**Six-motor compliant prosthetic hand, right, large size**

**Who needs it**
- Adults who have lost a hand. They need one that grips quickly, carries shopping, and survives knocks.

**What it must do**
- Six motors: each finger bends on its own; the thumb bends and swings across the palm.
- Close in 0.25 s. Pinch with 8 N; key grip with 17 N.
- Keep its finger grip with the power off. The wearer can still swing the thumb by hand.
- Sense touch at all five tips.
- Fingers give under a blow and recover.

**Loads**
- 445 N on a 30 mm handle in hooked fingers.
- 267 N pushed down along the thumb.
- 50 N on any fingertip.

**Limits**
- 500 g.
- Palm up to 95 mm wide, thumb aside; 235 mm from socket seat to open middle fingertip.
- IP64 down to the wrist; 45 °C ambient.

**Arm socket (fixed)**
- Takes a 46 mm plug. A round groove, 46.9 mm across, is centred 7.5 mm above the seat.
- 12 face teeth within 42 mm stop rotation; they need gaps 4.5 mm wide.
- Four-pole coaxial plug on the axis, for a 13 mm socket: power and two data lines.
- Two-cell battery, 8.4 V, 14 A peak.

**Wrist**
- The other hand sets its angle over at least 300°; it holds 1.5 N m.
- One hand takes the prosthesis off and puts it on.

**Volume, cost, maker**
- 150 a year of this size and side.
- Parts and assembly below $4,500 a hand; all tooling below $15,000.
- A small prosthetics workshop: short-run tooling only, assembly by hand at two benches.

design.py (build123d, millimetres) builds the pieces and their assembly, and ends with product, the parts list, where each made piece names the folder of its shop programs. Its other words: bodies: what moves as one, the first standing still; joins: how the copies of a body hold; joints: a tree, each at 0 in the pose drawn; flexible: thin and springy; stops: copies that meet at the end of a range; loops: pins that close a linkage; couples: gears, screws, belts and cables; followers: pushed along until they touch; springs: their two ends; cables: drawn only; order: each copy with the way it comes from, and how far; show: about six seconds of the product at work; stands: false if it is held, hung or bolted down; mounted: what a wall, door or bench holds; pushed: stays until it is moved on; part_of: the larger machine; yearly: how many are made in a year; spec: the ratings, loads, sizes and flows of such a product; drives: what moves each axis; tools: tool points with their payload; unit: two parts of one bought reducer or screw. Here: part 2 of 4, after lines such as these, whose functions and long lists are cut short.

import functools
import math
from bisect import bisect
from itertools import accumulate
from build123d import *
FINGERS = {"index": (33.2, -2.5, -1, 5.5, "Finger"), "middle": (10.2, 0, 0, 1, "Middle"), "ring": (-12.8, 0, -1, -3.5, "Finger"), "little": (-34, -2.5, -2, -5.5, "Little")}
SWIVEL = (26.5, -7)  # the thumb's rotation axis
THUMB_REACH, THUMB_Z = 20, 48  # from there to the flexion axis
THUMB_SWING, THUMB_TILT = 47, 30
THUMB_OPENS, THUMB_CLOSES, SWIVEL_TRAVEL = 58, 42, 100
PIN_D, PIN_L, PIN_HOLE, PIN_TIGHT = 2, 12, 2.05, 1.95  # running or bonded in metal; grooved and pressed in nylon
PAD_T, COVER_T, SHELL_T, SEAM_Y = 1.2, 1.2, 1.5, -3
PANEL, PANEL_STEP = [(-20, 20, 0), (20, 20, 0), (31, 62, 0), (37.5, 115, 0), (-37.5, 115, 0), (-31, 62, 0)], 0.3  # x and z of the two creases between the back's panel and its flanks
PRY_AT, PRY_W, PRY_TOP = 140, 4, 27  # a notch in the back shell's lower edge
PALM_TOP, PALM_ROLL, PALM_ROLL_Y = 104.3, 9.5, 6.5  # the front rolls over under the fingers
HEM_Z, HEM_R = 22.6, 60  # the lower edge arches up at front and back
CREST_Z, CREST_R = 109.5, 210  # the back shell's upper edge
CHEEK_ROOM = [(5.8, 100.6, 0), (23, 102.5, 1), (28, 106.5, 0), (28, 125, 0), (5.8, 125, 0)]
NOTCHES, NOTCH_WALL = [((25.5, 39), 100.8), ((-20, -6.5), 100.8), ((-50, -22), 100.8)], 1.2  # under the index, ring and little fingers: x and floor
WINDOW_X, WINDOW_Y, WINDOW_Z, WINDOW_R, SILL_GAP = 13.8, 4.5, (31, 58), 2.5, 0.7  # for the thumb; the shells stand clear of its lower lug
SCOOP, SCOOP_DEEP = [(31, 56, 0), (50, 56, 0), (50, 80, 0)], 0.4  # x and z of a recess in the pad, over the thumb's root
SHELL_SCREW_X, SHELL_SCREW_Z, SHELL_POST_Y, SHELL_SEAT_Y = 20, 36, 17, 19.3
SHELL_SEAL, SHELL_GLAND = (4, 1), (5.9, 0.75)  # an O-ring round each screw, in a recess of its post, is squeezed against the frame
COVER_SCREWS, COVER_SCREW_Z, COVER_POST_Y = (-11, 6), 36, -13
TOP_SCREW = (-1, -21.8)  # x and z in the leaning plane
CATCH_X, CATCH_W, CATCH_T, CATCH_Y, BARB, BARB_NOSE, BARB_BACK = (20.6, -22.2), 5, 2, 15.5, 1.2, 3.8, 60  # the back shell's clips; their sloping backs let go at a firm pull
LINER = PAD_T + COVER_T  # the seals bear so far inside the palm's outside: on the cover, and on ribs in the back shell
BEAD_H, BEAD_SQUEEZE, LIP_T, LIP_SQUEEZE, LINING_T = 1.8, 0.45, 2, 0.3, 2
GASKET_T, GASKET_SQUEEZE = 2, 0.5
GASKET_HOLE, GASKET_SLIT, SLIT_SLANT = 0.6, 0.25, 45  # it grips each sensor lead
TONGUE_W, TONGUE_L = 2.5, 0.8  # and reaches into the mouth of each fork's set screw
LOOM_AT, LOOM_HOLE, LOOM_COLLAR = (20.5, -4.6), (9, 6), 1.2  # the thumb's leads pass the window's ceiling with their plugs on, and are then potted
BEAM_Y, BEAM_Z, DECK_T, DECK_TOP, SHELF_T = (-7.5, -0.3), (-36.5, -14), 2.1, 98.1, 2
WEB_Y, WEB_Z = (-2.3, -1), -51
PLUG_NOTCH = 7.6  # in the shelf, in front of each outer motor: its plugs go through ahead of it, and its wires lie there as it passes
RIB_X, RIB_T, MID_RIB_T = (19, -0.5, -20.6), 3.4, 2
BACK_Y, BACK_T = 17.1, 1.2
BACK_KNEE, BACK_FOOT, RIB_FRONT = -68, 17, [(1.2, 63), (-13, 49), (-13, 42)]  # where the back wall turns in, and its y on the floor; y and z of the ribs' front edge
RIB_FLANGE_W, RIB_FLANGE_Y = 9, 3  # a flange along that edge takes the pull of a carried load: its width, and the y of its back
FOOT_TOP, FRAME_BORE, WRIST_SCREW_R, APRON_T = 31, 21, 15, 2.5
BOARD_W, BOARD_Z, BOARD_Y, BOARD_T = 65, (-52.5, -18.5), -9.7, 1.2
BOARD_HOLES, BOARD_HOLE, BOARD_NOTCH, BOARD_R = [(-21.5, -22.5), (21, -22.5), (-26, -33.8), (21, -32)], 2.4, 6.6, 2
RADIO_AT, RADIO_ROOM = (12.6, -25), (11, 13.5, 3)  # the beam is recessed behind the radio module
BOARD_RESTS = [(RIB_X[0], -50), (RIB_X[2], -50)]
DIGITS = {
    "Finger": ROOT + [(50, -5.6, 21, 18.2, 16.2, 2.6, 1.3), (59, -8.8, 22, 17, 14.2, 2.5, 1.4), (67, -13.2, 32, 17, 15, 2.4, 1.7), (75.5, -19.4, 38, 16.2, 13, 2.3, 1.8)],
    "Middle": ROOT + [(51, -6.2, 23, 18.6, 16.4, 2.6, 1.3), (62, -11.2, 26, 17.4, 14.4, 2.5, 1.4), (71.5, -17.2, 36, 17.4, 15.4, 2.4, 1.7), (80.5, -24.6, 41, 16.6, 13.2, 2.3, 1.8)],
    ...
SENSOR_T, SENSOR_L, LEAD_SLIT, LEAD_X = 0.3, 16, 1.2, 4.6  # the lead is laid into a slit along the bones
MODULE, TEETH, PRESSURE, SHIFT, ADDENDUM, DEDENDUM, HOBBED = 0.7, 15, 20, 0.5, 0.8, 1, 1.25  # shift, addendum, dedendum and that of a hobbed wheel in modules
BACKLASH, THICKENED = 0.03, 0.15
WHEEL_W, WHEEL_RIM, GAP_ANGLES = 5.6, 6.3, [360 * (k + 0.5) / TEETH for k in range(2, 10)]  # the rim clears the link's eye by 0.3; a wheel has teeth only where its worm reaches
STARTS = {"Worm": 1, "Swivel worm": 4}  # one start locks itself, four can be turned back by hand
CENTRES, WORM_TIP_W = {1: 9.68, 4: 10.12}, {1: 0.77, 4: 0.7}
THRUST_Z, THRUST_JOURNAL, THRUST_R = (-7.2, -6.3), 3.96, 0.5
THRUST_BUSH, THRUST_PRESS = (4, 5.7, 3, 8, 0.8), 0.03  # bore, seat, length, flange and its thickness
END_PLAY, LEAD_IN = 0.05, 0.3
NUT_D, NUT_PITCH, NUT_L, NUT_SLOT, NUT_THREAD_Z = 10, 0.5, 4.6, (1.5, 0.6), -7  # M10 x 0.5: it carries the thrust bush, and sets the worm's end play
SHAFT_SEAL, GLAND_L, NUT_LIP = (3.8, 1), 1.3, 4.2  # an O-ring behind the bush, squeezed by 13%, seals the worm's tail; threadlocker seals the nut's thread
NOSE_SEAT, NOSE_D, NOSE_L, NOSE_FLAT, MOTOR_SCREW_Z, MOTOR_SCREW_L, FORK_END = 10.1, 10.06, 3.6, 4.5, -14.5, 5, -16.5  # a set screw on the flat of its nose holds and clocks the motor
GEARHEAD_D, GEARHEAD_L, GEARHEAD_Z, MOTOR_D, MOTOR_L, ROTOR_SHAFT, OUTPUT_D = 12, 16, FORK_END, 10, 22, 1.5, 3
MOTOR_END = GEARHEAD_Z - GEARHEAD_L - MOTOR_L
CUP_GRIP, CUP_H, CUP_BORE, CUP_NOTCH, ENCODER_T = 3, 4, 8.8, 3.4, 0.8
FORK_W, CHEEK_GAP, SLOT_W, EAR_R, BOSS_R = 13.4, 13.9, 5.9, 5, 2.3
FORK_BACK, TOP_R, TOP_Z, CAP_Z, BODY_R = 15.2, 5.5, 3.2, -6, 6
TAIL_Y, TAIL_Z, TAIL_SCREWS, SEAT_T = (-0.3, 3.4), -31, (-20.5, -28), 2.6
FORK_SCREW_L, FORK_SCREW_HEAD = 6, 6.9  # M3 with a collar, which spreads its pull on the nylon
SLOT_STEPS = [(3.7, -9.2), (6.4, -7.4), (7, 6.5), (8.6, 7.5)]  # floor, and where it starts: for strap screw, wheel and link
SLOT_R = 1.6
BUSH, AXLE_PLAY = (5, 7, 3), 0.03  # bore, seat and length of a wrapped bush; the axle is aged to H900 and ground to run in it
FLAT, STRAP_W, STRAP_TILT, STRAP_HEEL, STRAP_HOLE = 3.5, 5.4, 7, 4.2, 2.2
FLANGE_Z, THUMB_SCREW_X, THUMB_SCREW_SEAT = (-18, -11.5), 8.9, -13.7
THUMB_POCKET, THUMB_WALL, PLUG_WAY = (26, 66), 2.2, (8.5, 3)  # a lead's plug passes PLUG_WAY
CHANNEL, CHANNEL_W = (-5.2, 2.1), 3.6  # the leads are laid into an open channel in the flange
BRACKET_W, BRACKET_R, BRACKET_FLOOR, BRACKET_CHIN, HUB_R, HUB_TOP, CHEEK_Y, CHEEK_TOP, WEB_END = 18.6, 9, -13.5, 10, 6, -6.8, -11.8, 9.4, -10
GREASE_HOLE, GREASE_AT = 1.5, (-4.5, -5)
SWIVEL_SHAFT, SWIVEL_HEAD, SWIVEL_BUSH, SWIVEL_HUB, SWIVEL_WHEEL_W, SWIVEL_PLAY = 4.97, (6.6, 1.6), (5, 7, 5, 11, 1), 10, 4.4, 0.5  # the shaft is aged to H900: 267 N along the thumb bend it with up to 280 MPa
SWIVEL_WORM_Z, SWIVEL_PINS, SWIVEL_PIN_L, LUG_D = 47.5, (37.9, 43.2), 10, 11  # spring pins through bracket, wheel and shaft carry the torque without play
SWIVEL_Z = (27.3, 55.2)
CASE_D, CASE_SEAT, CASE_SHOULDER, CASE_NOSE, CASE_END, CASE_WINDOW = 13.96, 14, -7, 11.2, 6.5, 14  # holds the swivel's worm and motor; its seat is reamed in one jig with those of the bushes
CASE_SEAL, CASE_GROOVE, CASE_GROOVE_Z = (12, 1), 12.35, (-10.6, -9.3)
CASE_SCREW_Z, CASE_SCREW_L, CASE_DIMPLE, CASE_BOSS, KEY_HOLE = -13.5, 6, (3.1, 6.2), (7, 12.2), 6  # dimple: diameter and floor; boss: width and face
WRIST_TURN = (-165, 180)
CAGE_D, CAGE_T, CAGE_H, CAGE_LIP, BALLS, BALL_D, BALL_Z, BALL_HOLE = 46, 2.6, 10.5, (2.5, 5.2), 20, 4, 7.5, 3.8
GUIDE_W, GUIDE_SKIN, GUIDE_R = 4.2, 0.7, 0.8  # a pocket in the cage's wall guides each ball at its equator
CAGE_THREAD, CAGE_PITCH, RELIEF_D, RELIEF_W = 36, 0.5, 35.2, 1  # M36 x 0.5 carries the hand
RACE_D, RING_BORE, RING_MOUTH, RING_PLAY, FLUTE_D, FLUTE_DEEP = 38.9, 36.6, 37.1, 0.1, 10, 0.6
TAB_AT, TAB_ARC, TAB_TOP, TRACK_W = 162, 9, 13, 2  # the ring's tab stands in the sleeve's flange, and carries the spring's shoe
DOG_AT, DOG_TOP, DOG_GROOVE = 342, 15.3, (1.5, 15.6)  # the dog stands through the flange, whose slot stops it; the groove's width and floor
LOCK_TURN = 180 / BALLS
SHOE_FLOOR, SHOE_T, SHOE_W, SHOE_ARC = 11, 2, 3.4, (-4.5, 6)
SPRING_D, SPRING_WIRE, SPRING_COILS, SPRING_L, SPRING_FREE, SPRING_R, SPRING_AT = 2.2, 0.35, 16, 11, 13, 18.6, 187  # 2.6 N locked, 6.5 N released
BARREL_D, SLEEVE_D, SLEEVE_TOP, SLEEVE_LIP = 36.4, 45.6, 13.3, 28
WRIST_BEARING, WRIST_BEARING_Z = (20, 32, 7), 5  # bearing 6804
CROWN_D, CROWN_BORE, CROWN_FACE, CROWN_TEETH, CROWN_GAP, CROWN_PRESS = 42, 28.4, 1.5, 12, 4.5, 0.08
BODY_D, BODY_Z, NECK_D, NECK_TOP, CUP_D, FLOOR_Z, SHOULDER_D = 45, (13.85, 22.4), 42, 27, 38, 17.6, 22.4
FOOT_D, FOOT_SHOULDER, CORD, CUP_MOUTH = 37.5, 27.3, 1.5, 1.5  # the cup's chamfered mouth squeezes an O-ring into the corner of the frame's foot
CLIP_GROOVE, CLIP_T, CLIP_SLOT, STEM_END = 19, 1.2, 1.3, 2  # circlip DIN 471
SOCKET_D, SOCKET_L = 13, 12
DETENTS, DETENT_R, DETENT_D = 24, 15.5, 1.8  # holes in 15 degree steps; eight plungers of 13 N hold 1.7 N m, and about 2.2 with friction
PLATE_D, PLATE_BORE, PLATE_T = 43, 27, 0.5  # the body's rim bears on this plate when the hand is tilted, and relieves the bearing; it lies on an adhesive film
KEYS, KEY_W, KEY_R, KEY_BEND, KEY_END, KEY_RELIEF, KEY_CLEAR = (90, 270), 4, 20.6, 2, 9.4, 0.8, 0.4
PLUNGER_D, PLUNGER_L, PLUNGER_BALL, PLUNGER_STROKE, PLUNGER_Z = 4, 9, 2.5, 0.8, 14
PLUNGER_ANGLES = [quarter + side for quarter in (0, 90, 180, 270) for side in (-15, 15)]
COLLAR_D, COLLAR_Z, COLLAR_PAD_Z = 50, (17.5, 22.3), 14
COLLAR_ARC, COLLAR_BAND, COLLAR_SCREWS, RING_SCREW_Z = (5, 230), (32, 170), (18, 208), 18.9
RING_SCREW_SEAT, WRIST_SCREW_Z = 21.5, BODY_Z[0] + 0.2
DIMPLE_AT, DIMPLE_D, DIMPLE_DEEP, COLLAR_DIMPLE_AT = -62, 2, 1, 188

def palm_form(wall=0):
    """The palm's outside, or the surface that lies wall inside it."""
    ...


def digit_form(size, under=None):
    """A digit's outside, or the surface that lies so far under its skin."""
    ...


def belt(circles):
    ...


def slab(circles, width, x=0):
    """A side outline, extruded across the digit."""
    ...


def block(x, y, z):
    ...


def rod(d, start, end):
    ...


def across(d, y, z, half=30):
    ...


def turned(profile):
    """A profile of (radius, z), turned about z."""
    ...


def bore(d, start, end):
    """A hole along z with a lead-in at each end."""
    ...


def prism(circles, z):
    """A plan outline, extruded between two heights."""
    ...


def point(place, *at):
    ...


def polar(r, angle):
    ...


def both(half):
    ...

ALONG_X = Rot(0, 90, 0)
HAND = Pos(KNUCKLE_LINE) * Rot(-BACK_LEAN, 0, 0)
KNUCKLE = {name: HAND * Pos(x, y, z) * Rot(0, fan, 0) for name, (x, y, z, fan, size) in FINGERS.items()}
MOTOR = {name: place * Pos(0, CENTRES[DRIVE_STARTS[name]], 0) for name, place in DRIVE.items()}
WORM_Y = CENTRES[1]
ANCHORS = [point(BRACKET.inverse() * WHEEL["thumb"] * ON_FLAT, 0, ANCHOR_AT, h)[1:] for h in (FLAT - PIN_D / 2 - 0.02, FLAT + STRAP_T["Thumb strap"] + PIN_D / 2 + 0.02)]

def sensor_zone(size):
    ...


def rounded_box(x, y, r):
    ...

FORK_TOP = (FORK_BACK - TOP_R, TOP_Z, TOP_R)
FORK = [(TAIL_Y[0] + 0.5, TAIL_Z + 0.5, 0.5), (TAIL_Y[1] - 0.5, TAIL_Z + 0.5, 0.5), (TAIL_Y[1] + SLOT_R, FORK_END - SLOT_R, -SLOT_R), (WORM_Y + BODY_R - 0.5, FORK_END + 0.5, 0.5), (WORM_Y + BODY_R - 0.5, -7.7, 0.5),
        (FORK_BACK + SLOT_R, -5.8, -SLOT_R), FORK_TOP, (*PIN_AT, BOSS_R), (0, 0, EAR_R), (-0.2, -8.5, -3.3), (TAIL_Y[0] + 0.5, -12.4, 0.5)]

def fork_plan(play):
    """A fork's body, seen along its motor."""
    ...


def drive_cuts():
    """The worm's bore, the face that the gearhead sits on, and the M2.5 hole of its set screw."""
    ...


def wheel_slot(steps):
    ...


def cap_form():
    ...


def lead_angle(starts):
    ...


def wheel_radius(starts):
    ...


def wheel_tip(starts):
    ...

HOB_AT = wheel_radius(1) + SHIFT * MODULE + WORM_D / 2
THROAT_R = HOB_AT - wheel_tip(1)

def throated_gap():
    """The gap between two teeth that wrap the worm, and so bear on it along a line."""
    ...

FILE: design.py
def make_worm_wheel():
    with BuildPart() as wheel:
        Cylinder(WHEEL_RIM, WHEEL_W)
        Torus(HOB_AT, THROAT_R, mode=Mode.SUBTRACT)
        with Locations(*[Rot(0, 0, angle) for angle in GAP_ANGLES]):
            add(throated_gap(), mode=Mode.SUBTRACT)
        add(block((FLAT, 10), both(10), both(10)), mode=Mode.SUBTRACT)  # carries the strap
        add(bore(BUSH[0], *both(WHEEL_W / 2)), mode=Mode.SUBTRACT)
        add(rod(STRAP_HOLE, (0, 0, 0), (FLAT, 0, 0)), mode=Mode.SUBTRACT)
    return wheel.part


def helical_teeth(starts, width):
    """Right-handed helical involute teeth, to suit the worm's lead."""
    pitch, pressure = wheel_radius(starts), math.atan(math.tan(math.radians(PRESSURE)) / math.cos(lead_angle(starts)))
    base, tip, root = pitch * math.cos(pressure), wheel_tip(starts), pitch + (SHIFT - HOBBED) * MODULE
    involute = lambda a: math.tan(a) - a
    thick = (math.pi / 2 + 2 * SHIFT * math.tan(math.radians(PRESSURE))) / TEETH - BACKLASH / 2 / pitch
    half = lambda r: math.degrees(thick + involute(pressure) - involute(math.acos(min(base / r, 1))))
    twist = math.degrees(width * math.tan(lead_angle(starts)) / pitch)
    at = lambda tooth, r, side: (*polar(r, 360 * tooth / TEETH - twist / 2 + side * half(r)), -width / 2)
    edges, radii = [], (root, (root + pitch) / 2, pitch, (pitch + tip) / 2, tip)
    for k in range(TEETH):
        edges += [Edge.make_spline([at(k, r, -1) for r in radii]), Edge.make_line(at(k, tip, -1), at(k, tip, 1)),
                  Edge.make_spline([at(k, r, 1) for r in radii[::-1]]), Edge.make_line(at(k, root, 1), at(k + 1, root, -1))]
    return Solid.extrude_linear_with_rotation(Face(Wire(edges)), (0, 0, 0), (0, 0, width), twist)


SWIVEL_HUB_END = SWIVEL_WORM_Z - THUMB_Z - HUB_TOP


def make_swivel_wheel():
    """It has no throat, for it floats with the swivel's end play; its worm gives way before the teeth are hard pressed."""
    with BuildPart() as wheel:
        add(helical_teeth(STARTS["Swivel worm"], SWIVEL_WHEEL_W))
        add(rod(SWIVEL_HUB, (0, 0, SWIVEL_WHEEL_W / 2), (0, 0, SWIVEL_HUB_END)))
        add(bore(SWIVEL_BUSH[0], -SWIVEL_WHEEL_W / 2, SWIVEL_HUB_END), mode=Mode.SUBTRACT)
        add(across(PIN_D, 0, SWIVEL_WORM_Z - SWIVEL_PINS[1]), mode=Mode.SUBTRACT)
    return wheel.part


GLAND_FLOOR = THRUST_BUSH[4] - THRUST_BUSH[2] - GLAND_L
WORM_NUT = [(NUT_LIP / 2, -NUT_L), (NUT_D / 2 - 0.4, -NUT_L), (NUT_D / 2, 0.4 - NUT_L), (NUT_D / 2, -0.4), (NUT_D / 2 - 0.4, 0), (THRUST_BUSH[1] / 2 + LEAD_IN, 0), (THRUST_BUSH[1] / 2, -LEAD_IN),
            (THRUST_BUSH[1] / 2, GLAND_FLOOR), (NUT_LIP / 2, GLAND_FLOOR)]


def thrust_bush_profile():
    inside, seat, length, flange, thick = THRUST_BUSH
    r, end = (seat + THRUST_PRESS) / 2, thick - length
    return [(inside / 2, end), (r - 0.15, end), (r, end + LEAD_IN), (r, 0), (flange / 2, 0), (flange / 2, thick), (inside / 2 + THRUST_R, thick), (inside / 2, thick - THRUST_R)]


def make_thrust_bush():
    with BuildPart() as bush:
        add(turned(thrust_bush_profile()))
    return bush.part


def make_worm_nut():
    with BuildPart() as nut:
        add(turned(WORM_NUT))
        add(block(both(NUT_D), both(NUT_SLOT[0] / 2), (-NUT_L, NUT_SLOT[1] - NUT_L)), mode=Mode.SUBTRACT)  # for a forked driver
    return nut.part


def make_encoder_cup():
    with BuildPart() as cup:
        seat = MOTOR_D / 2 + 0.1
        add(turned([(CUP_BORE / 2, -CUP_H), (GEARHEAD_D / 2, -CUP_H), (GEARHEAD_D / 2, CUP_GRIP), (seat + 0.3, CUP_GRIP), (seat, CUP_GRIP - 0.3), (seat, 0), (CUP_BORE / 2, 0)]))
        add(block(both(CUP_NOTCH / 2), (-10, 0), (-CUP_H / 2, CUP_GRIP)), mode=Mode.SUBTRACT)  # for the motor's lead
    return cup.part


def make_encoder_board():
    with BuildPart() as board:
        Cylinder(GEARHEAD_D / 2, ENCODER_T, align=(Align.CENTER, Align.CENTER, Align.MIN))
    return board.part


# ---- Thumb
FLANGE_Y, FLANGE_W, FLANGE_DEEP = (DIGITS["Thumb"][0][k] for k in (1, 3, 4))
FLANGE = [(FLANGE_W / 2 - FLANGE_DEEP / 2 * 0.85, FLANGE_Y, FLANGE_DEEP / 2 * 0.85), (0, FLANGE_Y + 0.3, FLANGE_DEEP / 2 - 0.3), (FLANGE_DEEP / 2 * 0.85 - FLANGE_W / 2, FLANGE_Y, FLANGE_DEEP / 2 * 0.85), (0, FLANGE_Y - 0.3, FLANGE_DEEP / 2 - 0.3)]
HOUSING = [(-1, FLANGE_Z[1], 0), (-1, FLANGE_Z[1] - 1, 0), (WORM_Y + BODY_R, FLANGE_Z[1] - 1, 0), FORK[4], FORK[5], FORK_TOP, (0, 0, EAR_R), (0.2, FLANGE_Z[1] + 3.1, -3.1)]


def channel(side=1):
    """The leads' channel through the flange, open to the front."""
    return [(side * CHANNEL[0], y, CHANNEL_W / 2) for y in (CHANNEL[1], -6)]


def make_thumb_housing():
    with BuildPart() as housing:
        add(prism(FLANGE, FLANGE_Z))
        add(slab(HOUSING, FORK_W))
        with Locations((0, WORM_Y, 0)):
            add(drive_cuts(), mode=Mode.SUBTRACT)
        add(wheel_slot(SLOT_STEPS[:2]), mode=Mode.SUBTRACT)
        add([ALONG_X * bore(BUSH[1], *both(FORK_W / 2)), prism(channel(-1), (FLANGE_Z[0], FLANGE_Z[1] + 3))], mode=Mode.SUBTRACT)
        with Locations(*[(x, FLANGE_Y, FLANGE_Z[1]) for x in both(THUMB_SCREW_X)]):
            CounterBoreHole(1.2, 2.1, FLANGE_Z[1] - THUMB_SCREW_SEAT)
    return housing.part


THUMB_SENSOR_Z = DIGITS["Thumb"][-1][0] - SENSOR_L + 3


def make_thumb_bone():
    start = -FLANGE_Z[0]
    with BuildPart() as bone:
        add(digit_form("Thumb", 0))
        add(block(both(30), both(30), (0, start)), mode=Mode.SUBTRACT)
        add(sensor_zone("Thumb").cut(digit_form("Thumb", SENSOR_T)), mode=Mode.SUBTRACT)
        add(digit_form("Thumb", THUMB_WALL) & block(both(30), both(30), THUMB_POCKET), mode=Mode.SUBTRACT)
        add(rod(GEARHEAD_D + 0.5, (0, WORM_Y, start), (0, WORM_Y, 2 - MOTOR_END + CUP_H)), mode=Mode.SUBTRACT)
        add(prism([(*CHANNEL, CHANNEL_W / 2), (0, FLANGE_Y - 2, CHANNEL_W + 0.6)], (start, THUMB_POCKET[0] + 5)), mode=Mode.SUBTRACT)  # the leads lie beside the motor as the bone slides over both
        with Locations((0, 0, THUMB_SENSOR_Z)):
            Box(PLUG_WAY[0], 10, PLUG_WAY[1], mode=Mode.SUBTRACT)
        add([rod(3, (x, FLANGE_Y, start), (x, FLANGE_Y, start + 5.5)) for x in both(THUMB_SCREW_X)], mode=Mode.SUBTRACT)  # for inserts
    return bone.part


BRACKET_SIDE = [(-THUMB_REACH - HUB_R - 1, BRACKET_FLOOR, 0), (WEB_END, BRACKET_FLOOR + BRACKET_CHIN, BRACKET_CHIN), (0, 0, BRACKET_R), (CHEEK_Y + 2.5, CHEEK_TOP - 2.5, 2.5),
                (CHEEK_Y - 2.1, HUB_TOP + 2.1, -2.1), (-THUMB_REACH - HUB_R - 1, HUB_TOP, 0)]
BRACKET_PLAN = [(0, -THUMB_REACH, HUB_R), (BRACKET_W / 2 - 4, CHEEK_Y, 4), (BRACKET_W / 2, 12, 0), (-BRACKET_W / 2, 12, 0), (4 - BRACKET_W / 2, CHEEK_Y, 4)]
THUMB_STOP = point(Rot(-THUMB_TILT - THUMB_OPENS, 0, 0), 0, FORK_TOP[0], -TOP_Z)[1] - TOP_R  # wide open, the housing's head meets a pad on the bracket's web
HALF_GAP = [(1.5, THUMB_STOP - 1, -1), (CHEEK_GAP / 2 - 2.1, THUMB_STOP - 0.2, 2.1), (CHEEK_GAP / 2 - 2.1, BRACKET_R + 1, 2.1)]
BRACKET_GAP = [*HALF_GAP, *[(-x, y, r) for x, y, r in reversed(HALF_GAP)]]


def make_thumb_bracket():
    with BuildPart() as bracket:
        add(slab(BRACKET_SIDE, BRACKET_W))
        add(prism(BRACKET_PLAN, both(20)), mode=Mode.INTERSECT)
        add(prism(BRACKET_GAP, both(20)), mode=Mode.SUBTRACT)
        add(block(both(CHEEK_GAP / 2), (-20, 0), (HUB_TOP, 20)), mode=Mode.SUBTRACT)
        add([ALONG_X * bore(BUSH[0], *both(BRACKET_W / 2)), *[across(PIN_HOLE, *at) for at in ANCHORS], Pos(0, -THUMB_REACH) * bore(SWIVEL_BUSH[0], BRACKET_FLOOR, 0)], mode=Mode.SUBTRACT)
        add([across(PIN_D, -THUMB_REACH, SWIVEL_PINS[0] - THUMB_Z), rod(GREASE_HOLE, (0, *GREASE_AT), (-BRACKET_W, *GREASE_AT))], mode=Mode.SUBTRACT)
    return bracket.part


SHAFT_SLOT = (1, 0.8)
SHAFT = [(0, SWIVEL_Z[1]), (SWIVEL_SHAFT / 2 - 0.5, SWIVEL_Z[1]), (SWIVEL_SHAFT / 2, SWIVEL_Z[1] - 0.5), (SWIVEL_SHAFT / 2, SWIVEL_Z[0] + SWIVEL_HEAD[1]), (SWIVEL_HEAD[0] / 2, SWIVEL_Z[0] + SWIVEL_HEAD[1]),
         (SWIVEL_HEAD[0] / 2, SWIVEL_Z[0]), (0, SWIVEL_Z[0])]


def make_swivel_shaft():
    with BuildPart() as shaft:
        add(turned(SHAFT))
        add([across(PIN_D, 0, z) for z in SWIVEL_PINS], mode=Mode.SUBTRACT)
        add(block(both(5), both(SHAFT_SLOT[0] / 2), (0, SWIVEL_Z[0] + SHAFT_SLOT[1])), mode=Mode.SUBTRACT)  # in line with the cross holes
    return shaft.part


def case_form(play=0):
    return turned([(0, FORK_END), (CASE_D / 2, FORK_END), (CASE_D / 2, CASE_SHOULDER - LEAD_IN), (CASE_D / 2 - LEAD_IN, CASE_SHOULDER), (CASE_NOSE / 2 + play, CASE_SHOULDER), (CASE_NOSE / 2 + play, CASE_END - 0.5), (CASE_NOSE / 2 + play - 0.5, CASE_END), (0, CASE_END)])


def make_worm_case():
    with BuildPart() as case:
        add(case_form())
        add(drive_cuts(), mode=Mode.SUBTRACT)
        add(across(CASE_WINDOW, -CENTRES[STARTS["Swivel worm"]], 0), mode=Mode.SUBTRACT)  # for the wheel
        add(turned([(CASE_GROOVE / 2, CASE_GROOVE_Z[0]), (CASE_D, CASE_GROOVE_Z[0]), (CASE_D, CASE_GROOVE_Z[1]), (CASE_GROOVE / 2, CASE_GROOVE_Z[1])]), mode=Mode.SUBTRACT)
        add(rod(CASE_DIMPLE[0], (0, CASE_DIMPLE[1], CASE_SCREW_Z), (0, CASE_D, CASE_SCREW_Z)), mode=Mode.SUBTRACT)
    return case.part


# ---- Palm
LUG_Z = ((SWIVEL_Z[0], THUMB_Z + BRACKET_FLOOR - SWIVEL_BUSH[4]), (SWIVEL_WORM_Z + SWIVEL_WHEEL_W / 2 + SWIVEL_PLAY + SWIVEL_BUSH[4], SWIVEL_Z[1]))
LUGS = ([(*SWIVEL, LUG_D / 2), (SWIVEL[0] + 4, 0, 1), (WINDOW_X, 0, 1), (WINDOW_X, SWIVEL[1] - 4, 1)], [(*SWIVEL, LUG_D / 2), (SWIVEL[0] + 3, WINDOW_Y, 1), (WINDOW_X - 1, WINDOW_Y, 1), (WINDOW_X - 1, SWIVEL[1] + 3, 1)])
ON_BOARD = HAND * Pos(0, BOARD_Y, 0) * Rot(90, 0, 0)  # z toward the palm, y toward the fingers
FROM_BACK = Rot(-90, 0, 0)  # a screw's head toward the back
FROM_FRONT = Rot(90, 0, 0)
CASE_POST = MOTOR["swivel"] * Pos(0, CASE_BOSS[1], CASE_SCREW_Z) * FROM_BACK


def window(more=0):
    """The thumb's opening, through the front and the side."""
    outline = rounded_box((WINDOW_X - more, 70), (WINDOW_Z[0] - more, WINDOW_Z[1] + more), WINDOW_R + more)
    return Solid.extrude(Plane.XZ.offset(-WINDOW_Y - more) * belt(outline), (0, -50, 0))


def palm_openings():
    """Lower edge, neck, thumb window and the room for the fingers' cheeks: cut from all three shells."""
    hem = block(both(60), both(40), (10, 50)).cut(across(2 * HEM_R, 0, HEM_Z + HEM_R, 70))
    sill = block((WINDOW_X - 2 - SILL_GAP, 50), (SWIVEL[1] - LUG_D / 2 - SILL_GAP, 1 + SILL_GAP), (HEM_Z - 1, WINDOW_Z[0] + WINDOW_R))
    return [hem, rod(NECK_D + 0.6, (0, 0, 15), (0, 0, FOOT_TOP + 0.3)), window(), sill, slab(CHEEK_ROOM, 120)]


def finger_notches(wall=0):
    return [block((x0 - wall, x1 + wall), (-20, CHEEK_ROOM[0][0] + 0.1), (floor - wall, 120)) for (x0, x1), floor in NOTCHES]


def lead_slots():
    return [place * Pos(*lead_drop(name)) * block(both(1.5), (-0.6, 10), (-18, 0)) for name, place in KNUCKLE.items()]


def front_half(wall):
    """The palm's front, rolled over at its top, so far inside its outside."""
    roll = slab([(-60, 5, 0), (40, 5, 0), (40, PALM_TOP - wall, 0), (PALM_ROLL_Y, PALM_TOP - PALM_ROLL, PALM_ROLL - wall), (-60, 12, 0)], 120)
    return palm_form(wall) & roll


def behind_seam(y):
    return HAND * block(both(70), (y, 70), (-130, 30))


def front_cuts(edge):
    return [behind_seam(edge), *palm_openings(), block((SWIVEL[0], 60), (0, 10), WINDOW_Z), *finger_notches(), *lead_slots()]


COVER_EDGE, PAD_EDGE = SEAM_Y - LIP_T, SEAM_Y + LIP_SQUEEZE


def scoop():
    return Solid.extrude(Plane.XZ.offset(30) * belt(SCOOP), (0, 45, 0)).cut(palm_form(SCOOP_DEEP))


def make_palm_pad():
    with BuildPart() as pad:
        add(front_half(0))
        add(scoop(), mode=Mode.SUBTRACT)
        add(front_half(LINER), mode=Mode.SUBTRACT)
        add(front_half(PAD_T).cut(behind_seam(COVER_EDGE)), mode=Mode.SUBTRACT)
        for cut in front_cuts(PAD_EDGE):
            add(cut, mode=Mode.SUBTRACT)
    return pad.part


COVER_POSTS = [*[Pos(x, COVER_POST_Y, COVER_SCREW_Z) * FROM_BACK for x in COVER_SCREWS], HAND * Pos(TOP_SCREW[0], BEAM_Y[0], TOP_SCREW[1]) * FROM_BACK]


def make_palm_cover():
    room = front_half(LINER).cut(*[post * rod(6, (0, 0, -20), (0, 0, 0)) for post in COVER_POSTS], *finger_notches(NOTCH_WALL))
    with BuildPart() as cover:
        add(front_half(PAD_T))
        add(room, mode=Mode.SUBTRACT)
        for cut in front_cuts(COVER_EDGE):
            add(cut, mode=Mode.SUBTRACT)
        add([post * rod(3, (0, 0, -5.5), (0, 0, 0)) for post in COVER_POSTS], mode=Mode.SUBTRACT)  # for inserts
    return cover.part


SHELL_POSTS = [Pos(x, SHELL_POST_Y, SHELL_SCREW_Z) * FROM_BACK for x in both(SHELL_SCREW_X)]


def bulkhead():
    """The floor and the lining of the thumb's window, reaching out past the shells."""
    return block(both(60), both(40), (FOOT_TOP - LINING_T, FOOT_TOP)).fuse(window(LINING_T)).cut(window())


def seal_band():
    return bulkhead().cut(block((WINDOW_X + WINDOW_R, 80), (-60, WINDOW_Y), (0, WINDOW_Z[0] + WINDOW_R)))


def barb(play=0):
    """A clip's barb, or the notch in the deck that it hooks into."""
    under = DECK_TOP - DECK_T
    back = lambda z: (CATCH_Y - (z - under) / math.tan(math.radians(BARB_BACK)), z, 0)
    y, top, _ = back(under + BARB + play)
    return [(CATCH_Y - BARB_NOSE - play, under - 0.3, 0), back(under - 0.3), (y, top, 0), (y - 0.5 - play, top, 0)]


def make_back_shell():
    under = DECK_TOP - DECK_T - 0.1
    clips = [block((x - CATCH_W / 2, x + CATCH_W / 2), (CATCH_Y - BARB_NOSE, 40), (under - CATCH_T, under)).fuse(slab(barb(), CATCH_W, x)) for x in CATCH_X]
    seal_ribs = [band.cut(palm_form(LINER)) for band in (seal_band(), block(both(60), both(60), (DECK_TOP - 0.3, DECK_TOP + GASKET_T + 0.3)))]
    room = palm_form(SHELL_T).cut(*[post * rod(8, (0, 0, 0), (0, 0, 15)) for post in SHELL_POSTS], *clips, *seal_ribs)
    crest = block(both(60), both(60), (100, 130)).cut(rod(2 * CREST_R, (0, -70, CREST_Z - CREST_R), (0, 70, CREST_Z - CREST_R)))
    flanks = block(both(60), (-5, 60), (21, 114)).cut(Solid.extrude(Plane.XZ.offset(10) * belt(PANEL), (0, 80, 0)), palm_form(PANEL_STEP))
    with BuildPart() as shell:
        add(palm_form())
        add(crest, mode=Mode.SUBTRACT)
        add(palm_openings()[0], mode=Mode.SUBTRACT)
        add(room, mode=Mode.SUBTRACT)
        add(behind_seam(SEAM_Y), mode=Mode.INTERSECT)
        for cut in (*palm_openings()[1:], flanks, Rot(0, 0, PRY_AT) * block((0, 40), both(PRY_W / 2), (0, PRY_TOP))):
            add(cut, mode=Mode.SUBTRACT)
        add([KNUCKLE[name] * prism(fork_plan(0.2), (-11, 0)) for name in ("index", "little")], mode=Mode.SUBTRACT)
        add(KNUCKLE["little"] * Pos(-0.1, 0.3, -0.3) * cap_form(), mode=Mode.SUBTRACT)
        with Locations(*[post * Pos(0, 0, 12) for post in SHELL_POSTS]):
            CounterBoreHole(1.4, 2.7, 12 + SHELL_POST_Y - SHELL_SEAT_Y, 12)
        add([post * rod(SHELL_GLAND[0], (0, 0, 0), (0, 0, SHELL_GLAND[1])) for post in SHELL_POSTS], mode=Mode.SUBTRACT)
    return shell.part


def make_palm_seal():
    """Dispensed on the frame's rim and cured before the shells close on it."""
    with BuildPart() as bead:
        add(palm_form(LINER - BEAD_SQUEEZE))
        add(seal_band().cut(palm_form(LINER - BEAD_SQUEEZE + BEAD_H)), mode=Mode.INTERSECT)
    return bead.part


def lead_drop(name):
    """Where a finger's sensor lead goes down in front of the board."""
    return LEAD_X - 1, BOARD_Y - BOARD_T - 0.8 - FINGERS[name][1]


def gasket_outline():
    """Tight round each fork. A sensor lead is pushed in through a slanting slit, which the cover squeezes shut."""
    keyhole = rod(GASKET_HOLE, (0, 0, -25), (0, 0, 0)).fuse(Rot(0, 0, -SLIT_SLANT) * block(both(GASKET_SLIT / 2), (-8, 0), (-25, 0)))
    seat = prism(fork_plan(-0.3), (-25, 0)).cut(block(both(TONGUE_W / 2), (TAIL_Y[0], TAIL_Y[0] + TONGUE_L), (-25, 0)))
    holes = [place * cut for name, place in KNUCKLE.items() for cut in (seat, Pos(*lead_drop(name)) * keyhole)]
    middle = DECK_TOP + GASKET_T / 2
    layer = (front_half(LINER - GASKET_SQUEEZE) & block(both(60), both(60), (middle, middle + 1))).cut(*holes)
    return Pos(0, 0, -middle) * layer.faces().sort_by(Axis.Z)[0]


def make_deck_gasket():
    with BuildPart() as gasket:
        extrude(gasket_outline(), GASKET_T, dir=(0, 0, 1))
    return gasket.part


LANES, LOOM_LEAD = [(-1, -0.5), (0, -0.5), (1, -0.5), (-0.5, 0.5), (0.5, 0.5)], 0.9  # the thumb's leads side by side: three phases, encoder, touch sensor
LOOM_TOP = WINDOW_Z[1] + LINING_T + LOOM_COLLAR


def loom_hole(wall=0):
    return rounded_box(*[(at - size / 2 - wall, at + size / 2 + wall) for at, size in zip(LOOM_AT, LOOM_HOLE)], 1.5 + wall)


def make_palm_potting():
    with BuildPart() as plug:
        add(prism(loom_hole(), (LOOM_TOP - 1.5, LOOM_TOP)))
        with Locations(*[(LOOM_AT[0] + x, LOOM_AT[1] - y, LOOM_TOP) for x, y in LANES]):
            Hole(LOOM_LEAD / 2 + 0.02)
    return plug.part


def make_thumb_potting():
    with BuildPart() as plug:
        add(prism(channel(), (-FLANGE_Z[0] - 4, -FLANGE_Z[0])) & prism(FLANGE, (0, 30)))
        with Locations(*[(CHANNEL[0] + x, CHANNEL[1] + y, -FLANGE_Z[0]) for x, y in LANES]):
            Hole(LOOM_LEAD / 2 + 0.02)
    return plug.part

PLUNGERS = [Pos(*polar(DETENT_R, a), PLUNGER_Z) * Rot(180, 0, 0) for a in PLUNGER_ANGLES]
WRIST_SCREWS = [Pos(*polar(WRIST_SCREW_R, a), 0) for a in (45, 135, 225, 315)]


def radial(angle, r):
    return Rot(0, 0, angle) * Pos(r, 0, RING_SCREW_Z) * Rot(0, 90, 0)


COLLAR_SEATS = [radial(a, COLLAR_D / 2 - 0.1) for a in COLLAR_SCREWS]


def leaning(y, z):
    """A corner in the leaning plane, for a side outline."""
    return (*point(HAND, 0, y, z)[1:], 0)


def make_palm_frame():
    sx, sy = SWIVEL
    rotator, ribs = MOTOR["swivel"], (RIB_X[0], RIB_X[2])
    inside, rim = palm_form(LINER + 0.3), palm_form(LINER - BEAD_SQUEEZE + BEAD_H)
    back = [(BACK_FOOT, FOOT_TOP - 1, 0), leaning(BACK_Y, BACK_KNEE), leaning(BACK_Y, BEAM_Z[1])]
    front = [leaning(BEAM_Y[0], BEAM_Z[1]), leaning(BEAM_Y[0], BEAM_Z[0]), *[(*at, 0) for at in RIB_FRONT], (COVER_POST_Y, FOOT_TOP - 1, 0)]
    flange = [*front, (COVER_POST_Y + APRON_T, FOOT_TOP - 1, 0), leaning(RIB_FLANGE_Y, WEB_Z), leaning(RIB_FLANGE_Y, BEAM_Z[1])]
    clip_floor = DECK_TOP - DECK_T - CATCH_T - BARB - 0.4
    passages = [block((-45, RIB_X[2] - RIB_T / 2), both(45), (0, RIB_FRONT[0][1])), block(both(45), both(45), (clip_floor, 110))]  # the flanges leave room for the swivel's leads and the shell's clips
    beam = HAND * block(both(45), BEAM_Y, BEAM_Z).fuse(*[block(x, (BEAM_Y[0], BACK_Y), (BEAM_Z[0], BEAM_Z[0] + SHELF_T)) for x in ((-45, RIB_X[2]), (RIB_X[0], 45))])
    deck = block(both(45), both(45), (DECK_TOP - DECK_T, DECK_TOP)) & behind_seam(BEAM_Y[0])
    bed = rotator * rod(CASE_SEAT + 3.6, (0, 0, FORK_END), (0, 0, CASE_END + 1.2)).cut(block(both(10), (-10, WINDOW_Y - point(rotator, 0, 0, 0)[1]), (CASE_SHOULDER, 20)))
    boss = rotator * block(both(CASE_BOSS[0] / 2), (0, CASE_BOSS[1]), (CASE_SCREW_Z - CASE_BOSS[0] / 2, CASE_SHOULDER - 1))
    keyway = lambda wall, start: rotator * block(both(1.35 + wall), (-NOSE_FLAT - MOTOR_SCREW_L - 0.3 - wall, 0), (start, MOTOR_SCREW_Z + 1.35 + wall))  # the motor's set screw keys the case in it
    swung_open = Pos(sx, sy) * Rot(0, 0, -90) * Pos(0, THUMB_REACH) * prism(BRACKET_PLAN, (0, 60))
    with BuildPart() as frame:
        # foot in the wrist, the box of ribs and walls, and beam, shelf and deck under the knuckles
        add(turned([(0, FLOOR_Z), (FOOT_D / 2 - 0.6, FLOOR_Z), (FOOT_D / 2, FLOOR_Z + 0.6), (FOOT_D / 2, FOOT_SHOULDER), (NECK_D / 2 - 0.7, FOOT_SHOULDER), (NECK_D / 2 - 0.7, FOOT_TOP), (0, FOOT_TOP)]))
        add([slab([*front, *back], RIB_T, x).fuse(slab(flange, RIB_FLANGE_W, x).cut(*passages)) & inside for x in ribs])
        add(slab([*back, *[(y - BACK_T, z, 0) for y, z, r in reversed(back)]], RIB_X[0] - RIB_X[2], sum(ribs) / 2))
        add(HAND * block((RIB_X[1] - MID_RIB_T / 2, RIB_X[1] + MID_RIB_T / 2), (WEB_Y[0], BACK_Y - 0.5), (WEB_Z, BEAM_Z[1])))
        add(HAND * block(ribs[::-1], WEB_Y, (WEB_Z, BEAM_Z[0] + 1)))
        add([block((x - 3.5, x + 3.5), (SHELL_POST_Y - 8, SHELL_POST_Y), (FOOT_TOP + 0.5, SHELL_SCREW_Z + 3.5)) for x in both(SHELL_SCREW_X)])
        add(block((RIB_X[2], WINDOW_X - 1), (COVER_POST_Y, COVER_POST_Y + APRON_T), (FOOT_TOP - 1, RIB_FRONT[-1][1])))
        add(beam.fuse(deck) & inside)
        add([block(both(50), both(50), (DECK_TOP, 110)), block(both(50), (0, 50), (DECK_TOP - 0.6, 110)).cut(palm_form(LINER + 0.4))], mode=Mode.SUBTRACT)
        with Locations(ON_BOARD * Pos(*RADIO_AT, 0)):
            Box(*RADIO_ROOM, align=(Align.CENTER, Align.CENTER, Align.MAX), mode=Mode.SUBTRACT)
        add([ON_BOARD * rod(5.5, (x, z, BOARD_Y - BEAM_Y[1]), (x, z, 0)) for x, z in BOARD_HOLES])
        add([ON_BOARD * block((x - RIB_T / 2, x + RIB_T / 2), (z - 1.2, z + 1.2), (BOARD_Y, 0)) for x, z in BOARD_RESTS])
        # floor and lining of the thumb's window, with the swivel's lugs, its stop and the bed of its worm case
        add(bulkhead().fuse(block((sx + 2, 40), (sy + HUB_R, WINDOW_Y + 1), (FOOT_TOP - 1, SWIVEL_PINS[0])).cut(swung_open)) & rim)
        add(window().cut(block((sx + 2, 40), (sy + HUB_R, 10), (0, SWIVEL_PINS[0]))), mode=Mode.SUBTRACT)
        add([*[prism(outline, z) for outline, z in zip(LUGS, LUG_Z)], bed, boss, keyway(1.2, FORK_END), prism(loom_hole(LOOM_COLLAR), (WINDOW_Z[1] + 1, LOOM_TOP))])
        add(rod(2 * wheel_tip(STARTS["Swivel worm"]) + 1, (sx, sy, SWIVEL_PINS[0] + 1), (sx, sy, LUG_Z[1][0])), mode=Mode.SUBTRACT)
        add([rotator * case_form(0.15), rotator * rod(CASE_SEAT, (0, 0, FORK_END), (0, 0, CASE_SHOULDER)), rod(SWIVEL_BUSH[1], (sx, sy, 20), (sx, sy, WINDOW_Z[1])), prism(loom_hole(), (WINDOW_Z[1] - 1, LOOM_TOP))], mode=Mode.SUBTRACT)
        add([rotator * turned([(0, CASE_SHOULDER), (CASE_SEAT / 2 + 0.1, CASE_SHOULDER), (CASE_SEAT / 2 + 0.1, CASE_SHOULDER + 1.2), (0, CASE_SHOULDER + 5.5)])], mode=Mode.SUBTRACT)  # the reamer runs out here
        add(rotator * turned([(0, -70), (CASE_SEAT / 2 + 0.4, -70), (CASE_SEAT / 2 + 0.4, FORK_END), (CASE_SEAT / 2 - 0.1, FORK_END + 1), (0, FORK_END + 1)]), mode=Mode.SUBTRACT)  # the case's way, and a lead-in for its O-ring
        add([CASE_POST * rod(d, (0, 0, start), (0, 0, end)) for d, start, end in ((3.2, -8, 0), (4, -4.2, 0), (KEY_HOLE, 0, 15))], mode=Mode.SUBTRACT)
        add(keyway(0, -70), mode=Mode.SUBTRACT)
        add(seal_band().cut(rim), mode=Mode.SUBTRACT)
        # seats of the forks
        for name, place in KNUCKLE.items():
            add([place * prism(fork_plan(0.2), (FORK_END - SLOT_R - 0.5, 0)), place * block(both(FORK_W / 2 + 0.2), (TAIL_Y[0], WORM_Y - 3), (TAIL_Z, 0)), MOTOR[name] * rod(GEARHEAD_D + 0.5, (0, 0, MOTOR_END - 5), (0, 0, FORK_END))], mode=Mode.SUBTRACT)
            if name in ("index", "little"):
                add([place * block(both(PLUG_NOTCH / 2), (TAIL_Y[0], WORM_Y), (TAIL_Z - 8, TAIL_Z)), MOTOR[name] * block(both(GEARHEAD_D / 2 - 0.5), (0, 10), (TAIL_Z - 8, TAIL_Z + 3))], mode=Mode.SUBTRACT)
            with Locations(*[place * Pos(0, TAIL_Y[0] - 10, z) * FROM_FRONT for z in TAIL_SCREWS]):
                CounterBoreHole(1.7, FORK_SCREW_HEAD / 2 + 0.15, 10 - SEAT_T, 10)
        add(KNUCKLE["little"] * block((-FORK_W, 2.5 - FORK_W / 2), (TAIL_Y[0], 20), (FORK_END - SLOT_R - 0.5, 0)), mode=Mode.SUBTRACT)  # the little finger's seat is open at the deck's edge
        # screw holes, insert holes, catches and cable ways
        add([ON_BOARD * rod(1.8, (x, z, -6.5), (x, z, 0)) for x, z in BOARD_HOLES], mode=Mode.SUBTRACT)
        add([post * cut for post in COVER_POSTS for cut in (rod(2.4, (0, 0, 0), (0, 0, APRON_T)), rod(4.6, (0, 0, APRON_T), (0, 0, 40)))], mode=Mode.SUBTRACT)
        add([post * cut for post in SHELL_POSTS for cut in (rod(3.5, (0, 0, -6), (0, 0, 0)), rod(8.4, (0, 0, 0), (0, 0, 9)))], mode=Mode.SUBTRACT)
        add([place * rod(4, (0, 0, FLOOR_Z), (0, 0, FLOOR_Z + 7.5)) for place in WRIST_SCREWS], mode=Mode.SUBTRACT)
        for angle in PLUNGER_ANGLES:
            extrude(Pos(0, 0, FLOOR_Z) * belt([(*polar(r, angle), PLUNGER_D / 2 + 0.3) for r in (DETENT_R, CUP_D / 2)]), PLUNGER_Z + PLUNGER_L + 1 - FLOOR_Z, dir=(0, 0, 1), mode=Mode.SUBTRACT)
        add(block(both(1.2), (-CUP_D / 2, 3.5 - CUP_D / 2), (FLOOR_Z, RING_SCREW_Z + 1.3)), mode=Mode.SUBTRACT)  # the ring screw clocks the frame
        for x in CATCH_X:
            add(block((x - CATCH_W / 2 - 0.9, x + CATCH_W / 2 + 0.9), (CATCH_Y - BARB_NOSE - 0.3, 40), (clip_floor, DECK_TOP - DECK_T)), mode=Mode.SUBTRACT)
            add(slab(barb(0.15), CATCH_W + 0.6, x), mode=Mode.SUBTRACT)
        add(rod(FRAME_BORE, (0, 0, FLOOR_Z), (0, 0, FOOT_TOP + 1)), mode=Mode.SUBTRACT)
    return frame.part


def make_main_board():
    with BuildPart() as board:
        with BuildSketch():
            with Locations((0, sum(BOARD_Z) / 2)):
                RectangleRounded(BOARD_W, BOARD_Z[1] - BOARD_Z[0], BOARD_R)
            with Locations((TOP_SCREW[0], TOP_SCREW[1] + 5)):
                SlotCenterToCenter(10, BOARD_NOTCH, 90, mode=Mode.SUBTRACT)
            with Locations(*BOARD_HOLES):
                Circle(BOARD_HOLE / 2, mode=Mode.SUBTRACT)
        extrude(amount=BOARD_T)
    return board.part


# ---- Wrist
BEARING_TOP = WRIST_BEARING_Z + WRIST_BEARING[2]
CAGE = [(CAGE_THREAD / 2, CAGE_LIP[0]), (CROWN_D / 2 + 0.2, CAGE_LIP[0]), (CROWN_D / 2 + 0.2, 0), (CAGE_D / 2 - 0.5, 0), (CAGE_D / 2, 0.5), (CAGE_D / 2, CAGE_H), (CAGE_D / 2 - CAGE_T, CAGE_H),
        (CAGE_D / 2 - CAGE_T, CAGE_LIP[1]), (CAGE_THREAD / 2, CAGE_LIP[1])]
GUIDE = rounded_box((CAGE_D / 2 - CAGE_T - 1, CAGE_D / 2 - GUIDE_SKIN), both(GUIDE_W / 2), GUIDE_R)
SLEEVE = [(WRIST_BEARING[1] / 2, CAGE_LIP[0] + 0.3), (WRIST_BEARING[1] / 2 + 0.3, CAGE_LIP[0]), (CAGE_THREAD / 2 - 0.35, CAGE_LIP[0]), (CAGE_THREAD / 2, CAGE_LIP[0] + 0.35), (CAGE_THREAD / 2, CAGE_LIP[1] + RELIEF_W),
          (BARREL_D / 2, CAGE_LIP[1] + RELIEF_W + 0.4), (BARREL_D / 2, CAGE_H), (SLEEVE_D / 2, CAGE_H), (SLEEVE_D / 2, SLEEVE_TOP - 1.3), (PLATE_D / 2, SLEEVE_TOP), (SLEEVE_LIP / 2, SLEEVE_TOP),
          (SLEEVE_LIP / 2, BEARING_TOP), (WRIST_BEARING[1] / 2, BEARING_TOP)]
SPIGOT_R = (WRIST_BEARING[1] + CROWN_PRESS) / 2
CROWN_RING = [(CROWN_BORE / 2, 0.2), (CROWN_D / 2, 0.2), (CROWN_D / 2, CAGE_LIP[0]), (SPIGOT_R, CAGE_LIP[0]), (SPIGOT_R, WRIST_BEARING_Z - 0.4), (SPIGOT_R - 0.3, WRIST_BEARING_Z - 0.1), (CROWN_BORE / 2, WRIST_BEARING_Z - 0.1)]
RING_Z = (CAGE_LIP[1] + RING_PLAY, CAGE_H - RING_PLAY)
LOCK_RING = [(RING_BORE / 2, RING_Z[0]), (RACE_D / 2, RING_Z[0]), (RACE_D / 2, DOG_TOP), (RING_MOUTH / 2, DOG_TOP), (RING_MOUTH / 2, RING_Z[1] - 0.2), (RING_BORE / 2, RING_Z[1] - 0.9)]
FLUTE_R, TRACK_R = (RACE_D + FLUTE_D) / 2 - FLUTE_DEEP, (RACE_D + RING_MOUTH) / 4
DOG_END, GROOVE_END = (TAB_ARC / 2 + 0.1 - math.degrees(math.sqrt(w**2 - ((RACE_D - RING_MOUTH) / 2) ** 2) / 2 / TRACK_R) for w in (TRACK_W, DOG_GROOVE[0]))  # from the dog's middle to the centre of a round end that it meets
DOG_TRACK, TAB_TRACK = (DOG_AT - DOG_END, DOG_AT + LOCK_TURN + DOG_END), (TAB_AT - DOG_END - 1, TAB_AT + LOCK_TURN + DOG_END + 1)
PLATE_TRACK = (DOG_TRACK[0] - 1, DOG_TRACK[1] + 1)
BODY_TRACK = (DOG_AT + LOCK_TURN - GROOVE_END - WRIST_TURN[1], DOG_AT + GROOVE_END - WRIST_TURN[0])
SHOE_ROOM = (TAB_AT + SHOE_ARC[0], TAB_AT + LOCK_TURN + SHOE_ARC[1], SHOE_W + 0.6)
KEY_ROOT = KEY_R - KEY_BEND
KEY_WINDOW = rounded_box((KEY_ROOT - 0.2, KEY_R + PLATE_T + 0.7), both(GUIDE_W / 2), GUIDE_R)
ON_SPRING = Rot(0, 0, SPRING_AT) * Pos(SPRING_R, -SPRING_L / 2, (SHOE_FLOOR + SLEEVE_TOP) / 2) * Rot(-90, 0, 0)
SPRING_ROOM = [rounded_box((SPRING_R - half, SPRING_R + half), (start, SPRING_L / 2), GUIDE_R) for half, start in ((SPRING_D / 2 + 0.2, -SPRING_L / 2), (SPRING_D / 2 + GUIDE_R, SPRING_L / 2 - 1.8))]
STEM = WRIST_BEARING[0] / 2
WRIST_BODY = [(SOCKET_D / 2, STEM_END), (STEM - 0.3, STEM_END), (STEM, STEM_END + 0.3), (STEM, WRIST_BEARING_Z - CLIP_SLOT), (CLIP_GROOVE / 2, WRIST_BEARING_Z - CLIP_SLOT), (CLIP_GROOVE / 2, WRIST_BEARING_Z),
              (STEM, WRIST_BEARING_Z), (STEM, BEARING_TOP), (SHOULDER_D / 2, BEARING_TOP), (SHOULDER_D / 2, BODY_Z[0]), (BODY_D / 2 - 0.4, BODY_Z[0]), (BODY_D / 2, BODY_Z[0] + 0.4), (BODY_D / 2, BODY_Z[1]),
              (NECK_D / 2, BODY_Z[1] + 1.5), (NECK_D / 2, NECK_TOP), (CUP_D / 2 + CUP_MOUTH, NECK_TOP), (CUP_D / 2, NECK_TOP - CUP_MOUTH), (CUP_D / 2, FLOOR_Z), (SOCKET_D / 2 - 1, FLOOR_Z),
              (SOCKET_D / 2 - 1, STEM_END + SOCKET_L), (SOCKET_D / 2, STEM_END + SOCKET_L)]
BALL_R = RACE_D / 2 + BALL_D / 2
BALL_ANGLES = [360 * k / BALLS for k in range(BALLS)]
DETENT_ANGLES = [360 * k / DETENTS for k in range(DETENTS)]


def track(start, end, width, z=0):
    """An arc slot on the lock ring's circle."""
    with BuildSketch(Plane.XY.offset(z)) as slot:
        SlotArc(CenterArc((0, 0), TRACK_R, start, end - start, mode=Mode.PRIVATE), width)
    return slot.sketch


def make_lock_ring():
    with BuildPart() as ring:
        add(turned(LOCK_RING))
        for start, arc, floor in ((TAB_AT + TAB_ARC / 2, DOG_AT - TAB_AT - TAB_ARC, RING_Z[1]), (DOG_AT + TAB_ARC / 2, 360 + TAB_AT - DOG_AT - TAB_ARC, RING_Z[1]), (TAB_AT - TAB_ARC, 2 * TAB_ARC, TAB_TOP)):
            with BuildSketch(Plane.XZ.rotated((0, 0, start))):
                Polygon((RING_BORE / 2, floor), (RACE_D, floor), (RACE_D, DOG_TOP), (RING_BORE / 2, DOG_TOP), align=None)
            revolve(axis=Axis.Z, revolution_arc=arc, mode=Mode.SUBTRACT)
        with PolarLocations(FLUTE_R, BALLS, LOCK_TURN):
            Cylinder(FLUTE_D / 2, 2 * DOG_TOP, mode=Mode.SUBTRACT)
    return ring.part


def make_ball_cage():
    with BuildPart() as cage:
        add(turned(CAGE))
        with PolarLocations(0, BALLS):
            add(prism(GUIDE, (CAGE_LIP[1], CAGE_H)), mode=Mode.SUBTRACT)
        add([rod(BALL_HOLE, (*polar(BALL_R, a), BALL_Z), (*polar(CAGE_D, a), BALL_Z)) for a in BALL_ANGLES], mode=Mode.SUBTRACT)
    return cage.part


def make_coupling_sleeve():
    with BuildPart() as sleeve:
        add(turned(SLEEVE))
        add(turned([(r, CAGE_LIP[1] + z) for r, z in ((RELIEF_D / 2, 0), (BARREL_D, 0), (BARREL_D, RELIEF_W), (RELIEF_D / 2, RELIEF_W))]), mode=Mode.SUBTRACT)
        for ends in (DOG_TRACK, TAB_TRACK):
            extrude(track(*ends, TRACK_W, SLEEVE_TOP), SLEEVE_TOP - CAGE_H + 0.2, dir=(0, 0, -1), mode=Mode.SUBTRACT)
        extrude(track(*SHOE_ROOM, SLEEVE_TOP), SLEEVE_TOP - SHOE_FLOOR, dir=(0, 0, -1), mode=Mode.SUBTRACT)
        add([Rot(0, 0, SPRING_AT) * prism(room, (SHOE_FLOOR, SLEEVE_TOP)) for room in SPRING_ROOM], mode=Mode.SUBTRACT)
        add([Rot(0, 0, angle) * prism(KEY_WINDOW, (CAGE_H - 0.2, SLEEVE_TOP)) for angle in KEYS], mode=Mode.SUBTRACT)
    return sleeve.part


def make_spring_shoe():
    with BuildPart() as shoe:
        extrude(track(TAB_AT + SHOE_ARC[0], TAB_AT + SHOE_ARC[1], SHOE_W, (SHOE_FLOOR + SLEEVE_TOP - SHOE_T) / 2), SHOE_T, dir=(0, 0, 1))
        add(Rot(0, 0, TAB_AT) * block((RING_MOUTH / 2 - 0.15, RACE_D / 2 + 0.1), both(polar(RACE_D / 2, TAB_ARC / 2)[1] + 0.1), (0, SLEEVE_TOP)), mode=Mode.SUBTRACT)
        add(ON_SPRING * block(both(3), both(3), (0, 3)), mode=Mode.SUBTRACT)
        add(ON_SPRING * rod(SPRING_D - 2 * SPRING_WIRE - 0.3, (0, 0, -0.5), (0, 0, 1.5)))  # the spring's seat and peg
    return shoe.part


def make_lock_spring():
    return make_ring(SPRING_D - 2 * SPRING_WIRE, SPRING_D, SPRING_L)


def plate_outline(key_to):
    """The plate in the flat, its keys reaching so far out."""
    with BuildSketch() as outline:
        Circle(PLATE_D / 2)
        with PolarLocations(KEY_ROOT - 0.3, len(KEYS), KEYS[0]):
            Rectangle(PLATE_D / 2, KEY_W + 2 * KEY_RELIEF, align=(Align.MIN, Align.CENTER), mode=Mode.SUBTRACT)
        with PolarLocations(key_to, len(KEYS), KEYS[0]):
            Rectangle(key_to - DETENT_R, KEY_W, align=(Align.MAX, Align.CENTER))
        add(track(*PLATE_TRACK, TRACK_W), mode=Mode.SUBTRACT)
    return outline.sketch


def plate_key():
    """Bend and leg; its end is hollowed to clear the ball."""
    with BuildPart() as key:
        with BuildSketch(Plane.YZ.offset(KEY_ROOT)):
            Rectangle(KEY_W, PLATE_T, align=(Align.CENTER, Align.MIN))
        revolve(axis=Axis((KEY_ROOT, 0, -KEY_BEND), (0, 1, 0)), revolution_arc=90)
        add(block((KEY_R, KEY_R + PLATE_T), both(KEY_W / 2), (KEY_END - SLEEVE_TOP, -KEY_BEND)))
        add(across(BALL_D + 2 * KEY_CLEAR, 0, BALL_Z - SLEEVE_TOP), mode=Mode.SUBTRACT)
    return key.part


def make_detent_plate():
    key = plate_key()
    with BuildPart() as plate:
        extrude(plate_outline(KEY_ROOT), PLATE_T, dir=(0, 0, 1))
        Hole(PLATE_BORE / 2)
        with PolarLocations(DETENT_R, DETENTS):
            Hole(DETENT_D / 2)
        add([Rot(0, 0, angle) * key for angle in KEYS])
    return plate.part


def make_toothed_crown():
    with BuildPart() as crown:
        add(turned(CROWN_RING))
        with PolarLocations(CROWN_D / 2, CROWN_TEETH):
            Box(CROWN_D / 2, CROWN_GAP, 2 * CROWN_FACE, mode=Mode.SUBTRACT)
    return crown.part


def make_wrist_body():
    with BuildPart() as body:
        add(turned(WRIST_BODY))
        with Locations(*[place * Pos(0, 0, WRIST_SCREW_Z) * Rot(180, 0, 0) for place in WRIST_SCREWS]):
            add(turned([(0, 0.2), (3.6, 0.2), (1.7, -1.7), (1.7, -5), (0, -5)]), mode=Mode.SUBTRACT)
        add([place * rod(PLUNGER_D, (0, 0, PLUNGER_Z - BODY_Z[0]), (0, 0, PLUNGER_Z - FLOOR_Z)) for place in PLUNGERS], mode=Mode.SUBTRACT)  # M4
        extrude(track(*BODY_TRACK, DOG_GROOVE[0], BODY_Z[0]), DOG_GROOVE[1] - BODY_Z[0], dir=(0, 0, 1), mode=Mode.SUBTRACT)
        add(radial(DIMPLE_AT, BODY_D / 2) * rod(DIMPLE_D, (0, 0, -DIMPLE_DEEP), (0, 0, 1)), mode=Mode.SUBTRACT)
        add([radial(a, 0) * rod(2, (0, 0, CUP_D / 2 - 1), (0, 0, BODY_D)) for a in (-90, *COLLAR_SCREWS)], mode=Mode.SUBTRACT)  # M2
        add(radial(-90, RING_SCREW_SEAT) * rod(4.4, (0, 0, 0), (0, 0, 5)), mode=Mode.SUBTRACT)
    return body.part


def make_wrist_collar():
    inner, outer, top = BODY_D / 2, COLLAR_D / 2, COLLAR_Z[1]
    with BuildPart() as collar:
        with BuildSketch(Plane.XZ.rotated((0, 0, COLLAR_ARC[0]))) as section:
            Polygon((inner, COLLAR_PAD_Z), (outer, COLLAR_PAD_Z), (outer, top), (inner, top), align=None)
            chamfer(section.vertices().group_by(Axis.X)[-1], 0.6)
        revolve(axis=Axis.Z, revolution_arc=COLLAR_ARC[1] - COLLAR_ARC[0])
        with BuildSketch(Plane.XZ.rotated((0, 0, COLLAR_BAND[0]))):
            Polygon((inner - 1, 0), (outer + 1, 0), (outer + 1, COLLAR_Z[0]), (inner - 1, COLLAR_Z[0]), align=None)
        revolve(axis=Axis.Z, revolution_arc=COLLAR_BAND[1] - COLLAR_BAND[0], mode=Mode.SUBTRACT)
        with Locations(*COLLAR_SEATS):
            add(turned([(0, 1), (2.3, 1), (2.3, 0.05), (1.15, -1.1), (1.15, -4), (0, -4)]), mode=Mode.SUBTRACT)
        add(radial(COLLAR_DIMPLE_AT, outer) * rod(DIMPLE_D, (0, 0, -DIMPLE_DEEP), (0, 0, 1)), mode=Mode.SUBTRACT)
    return collar.part


# ---- Bought parts
def make_ring(bore, outside, length, edge=0):
    with BuildPart() as ring:
        Cylinder(outside / 2, length, align=(Align.CENTER, Align.CENTER, Align.MIN))
        if edge:
            chamfer(ring.edges().filter_by(GeomType.CIRCLE), edge)
        Hole(bore / 2)
    return ring.part


def make_bearing(sizes, inner, gap):
    return make_ring(sizes[0], inner, sizes[2]), make_ring(inner + gap, sizes[1], sizes[2], min(0.3, sizes[1] / 30))


def make_screw(d, length, head, key, deep):
    """head: its profile above the shank; key: the hexagon socket, or 0 for a cross recess."""
    top = head[-1][1]
    with BuildPart() as screw:
        add(turned([(0, -length), (0.38 * d, -length), (d / 2, 0.12 * d - length), (d / 2, head[0][1]), *head, (0, top)]))
        with BuildSketch(Plane.XY.offset(top)):
            if key:
                RegularPolygon(key / 2, 6, major_radius=False)
            else:
                Rectangle(d, d / 5)
                Rectangle(d / 5, d)
        extrude(amount=-deep, mode=Mode.SUBTRACT)
    return screw.part


def make_cap_screw(d, length, head, key):
    return make_screw(d, length, [(head / 2, 0), (head / 2, 0.9 * d), (head / 2 - 0.08 * d, d)], key, 0.55 * d)


def make_pan_screw(d, length, head, high):
    return make_screw(d, length, [(head / 2, 0), (head / 2, 0.45 * high), (0.43 * head, 0.8 * high), (0.3 * head, high)], 0, 0.6 * high)


def make_countersunk_screw(d, length, key):
    return make_screw(d, length, [(d / 2 + 0.001, -0.62 * d), (1.12 * d, 0)], key, 0.44 * d)


def make_tapping_screw(length, d=2.2):
    with BuildPart() as screw:
        add(make_pan_screw(d, length - 0.8 * d + 0.1, 4.2, 1.83))
        add(turned([(0, -length), (0.2, -length), (d / 2, 0.8 * d - length), (d / 2, 0), (0, 0)]))
    return screw.part
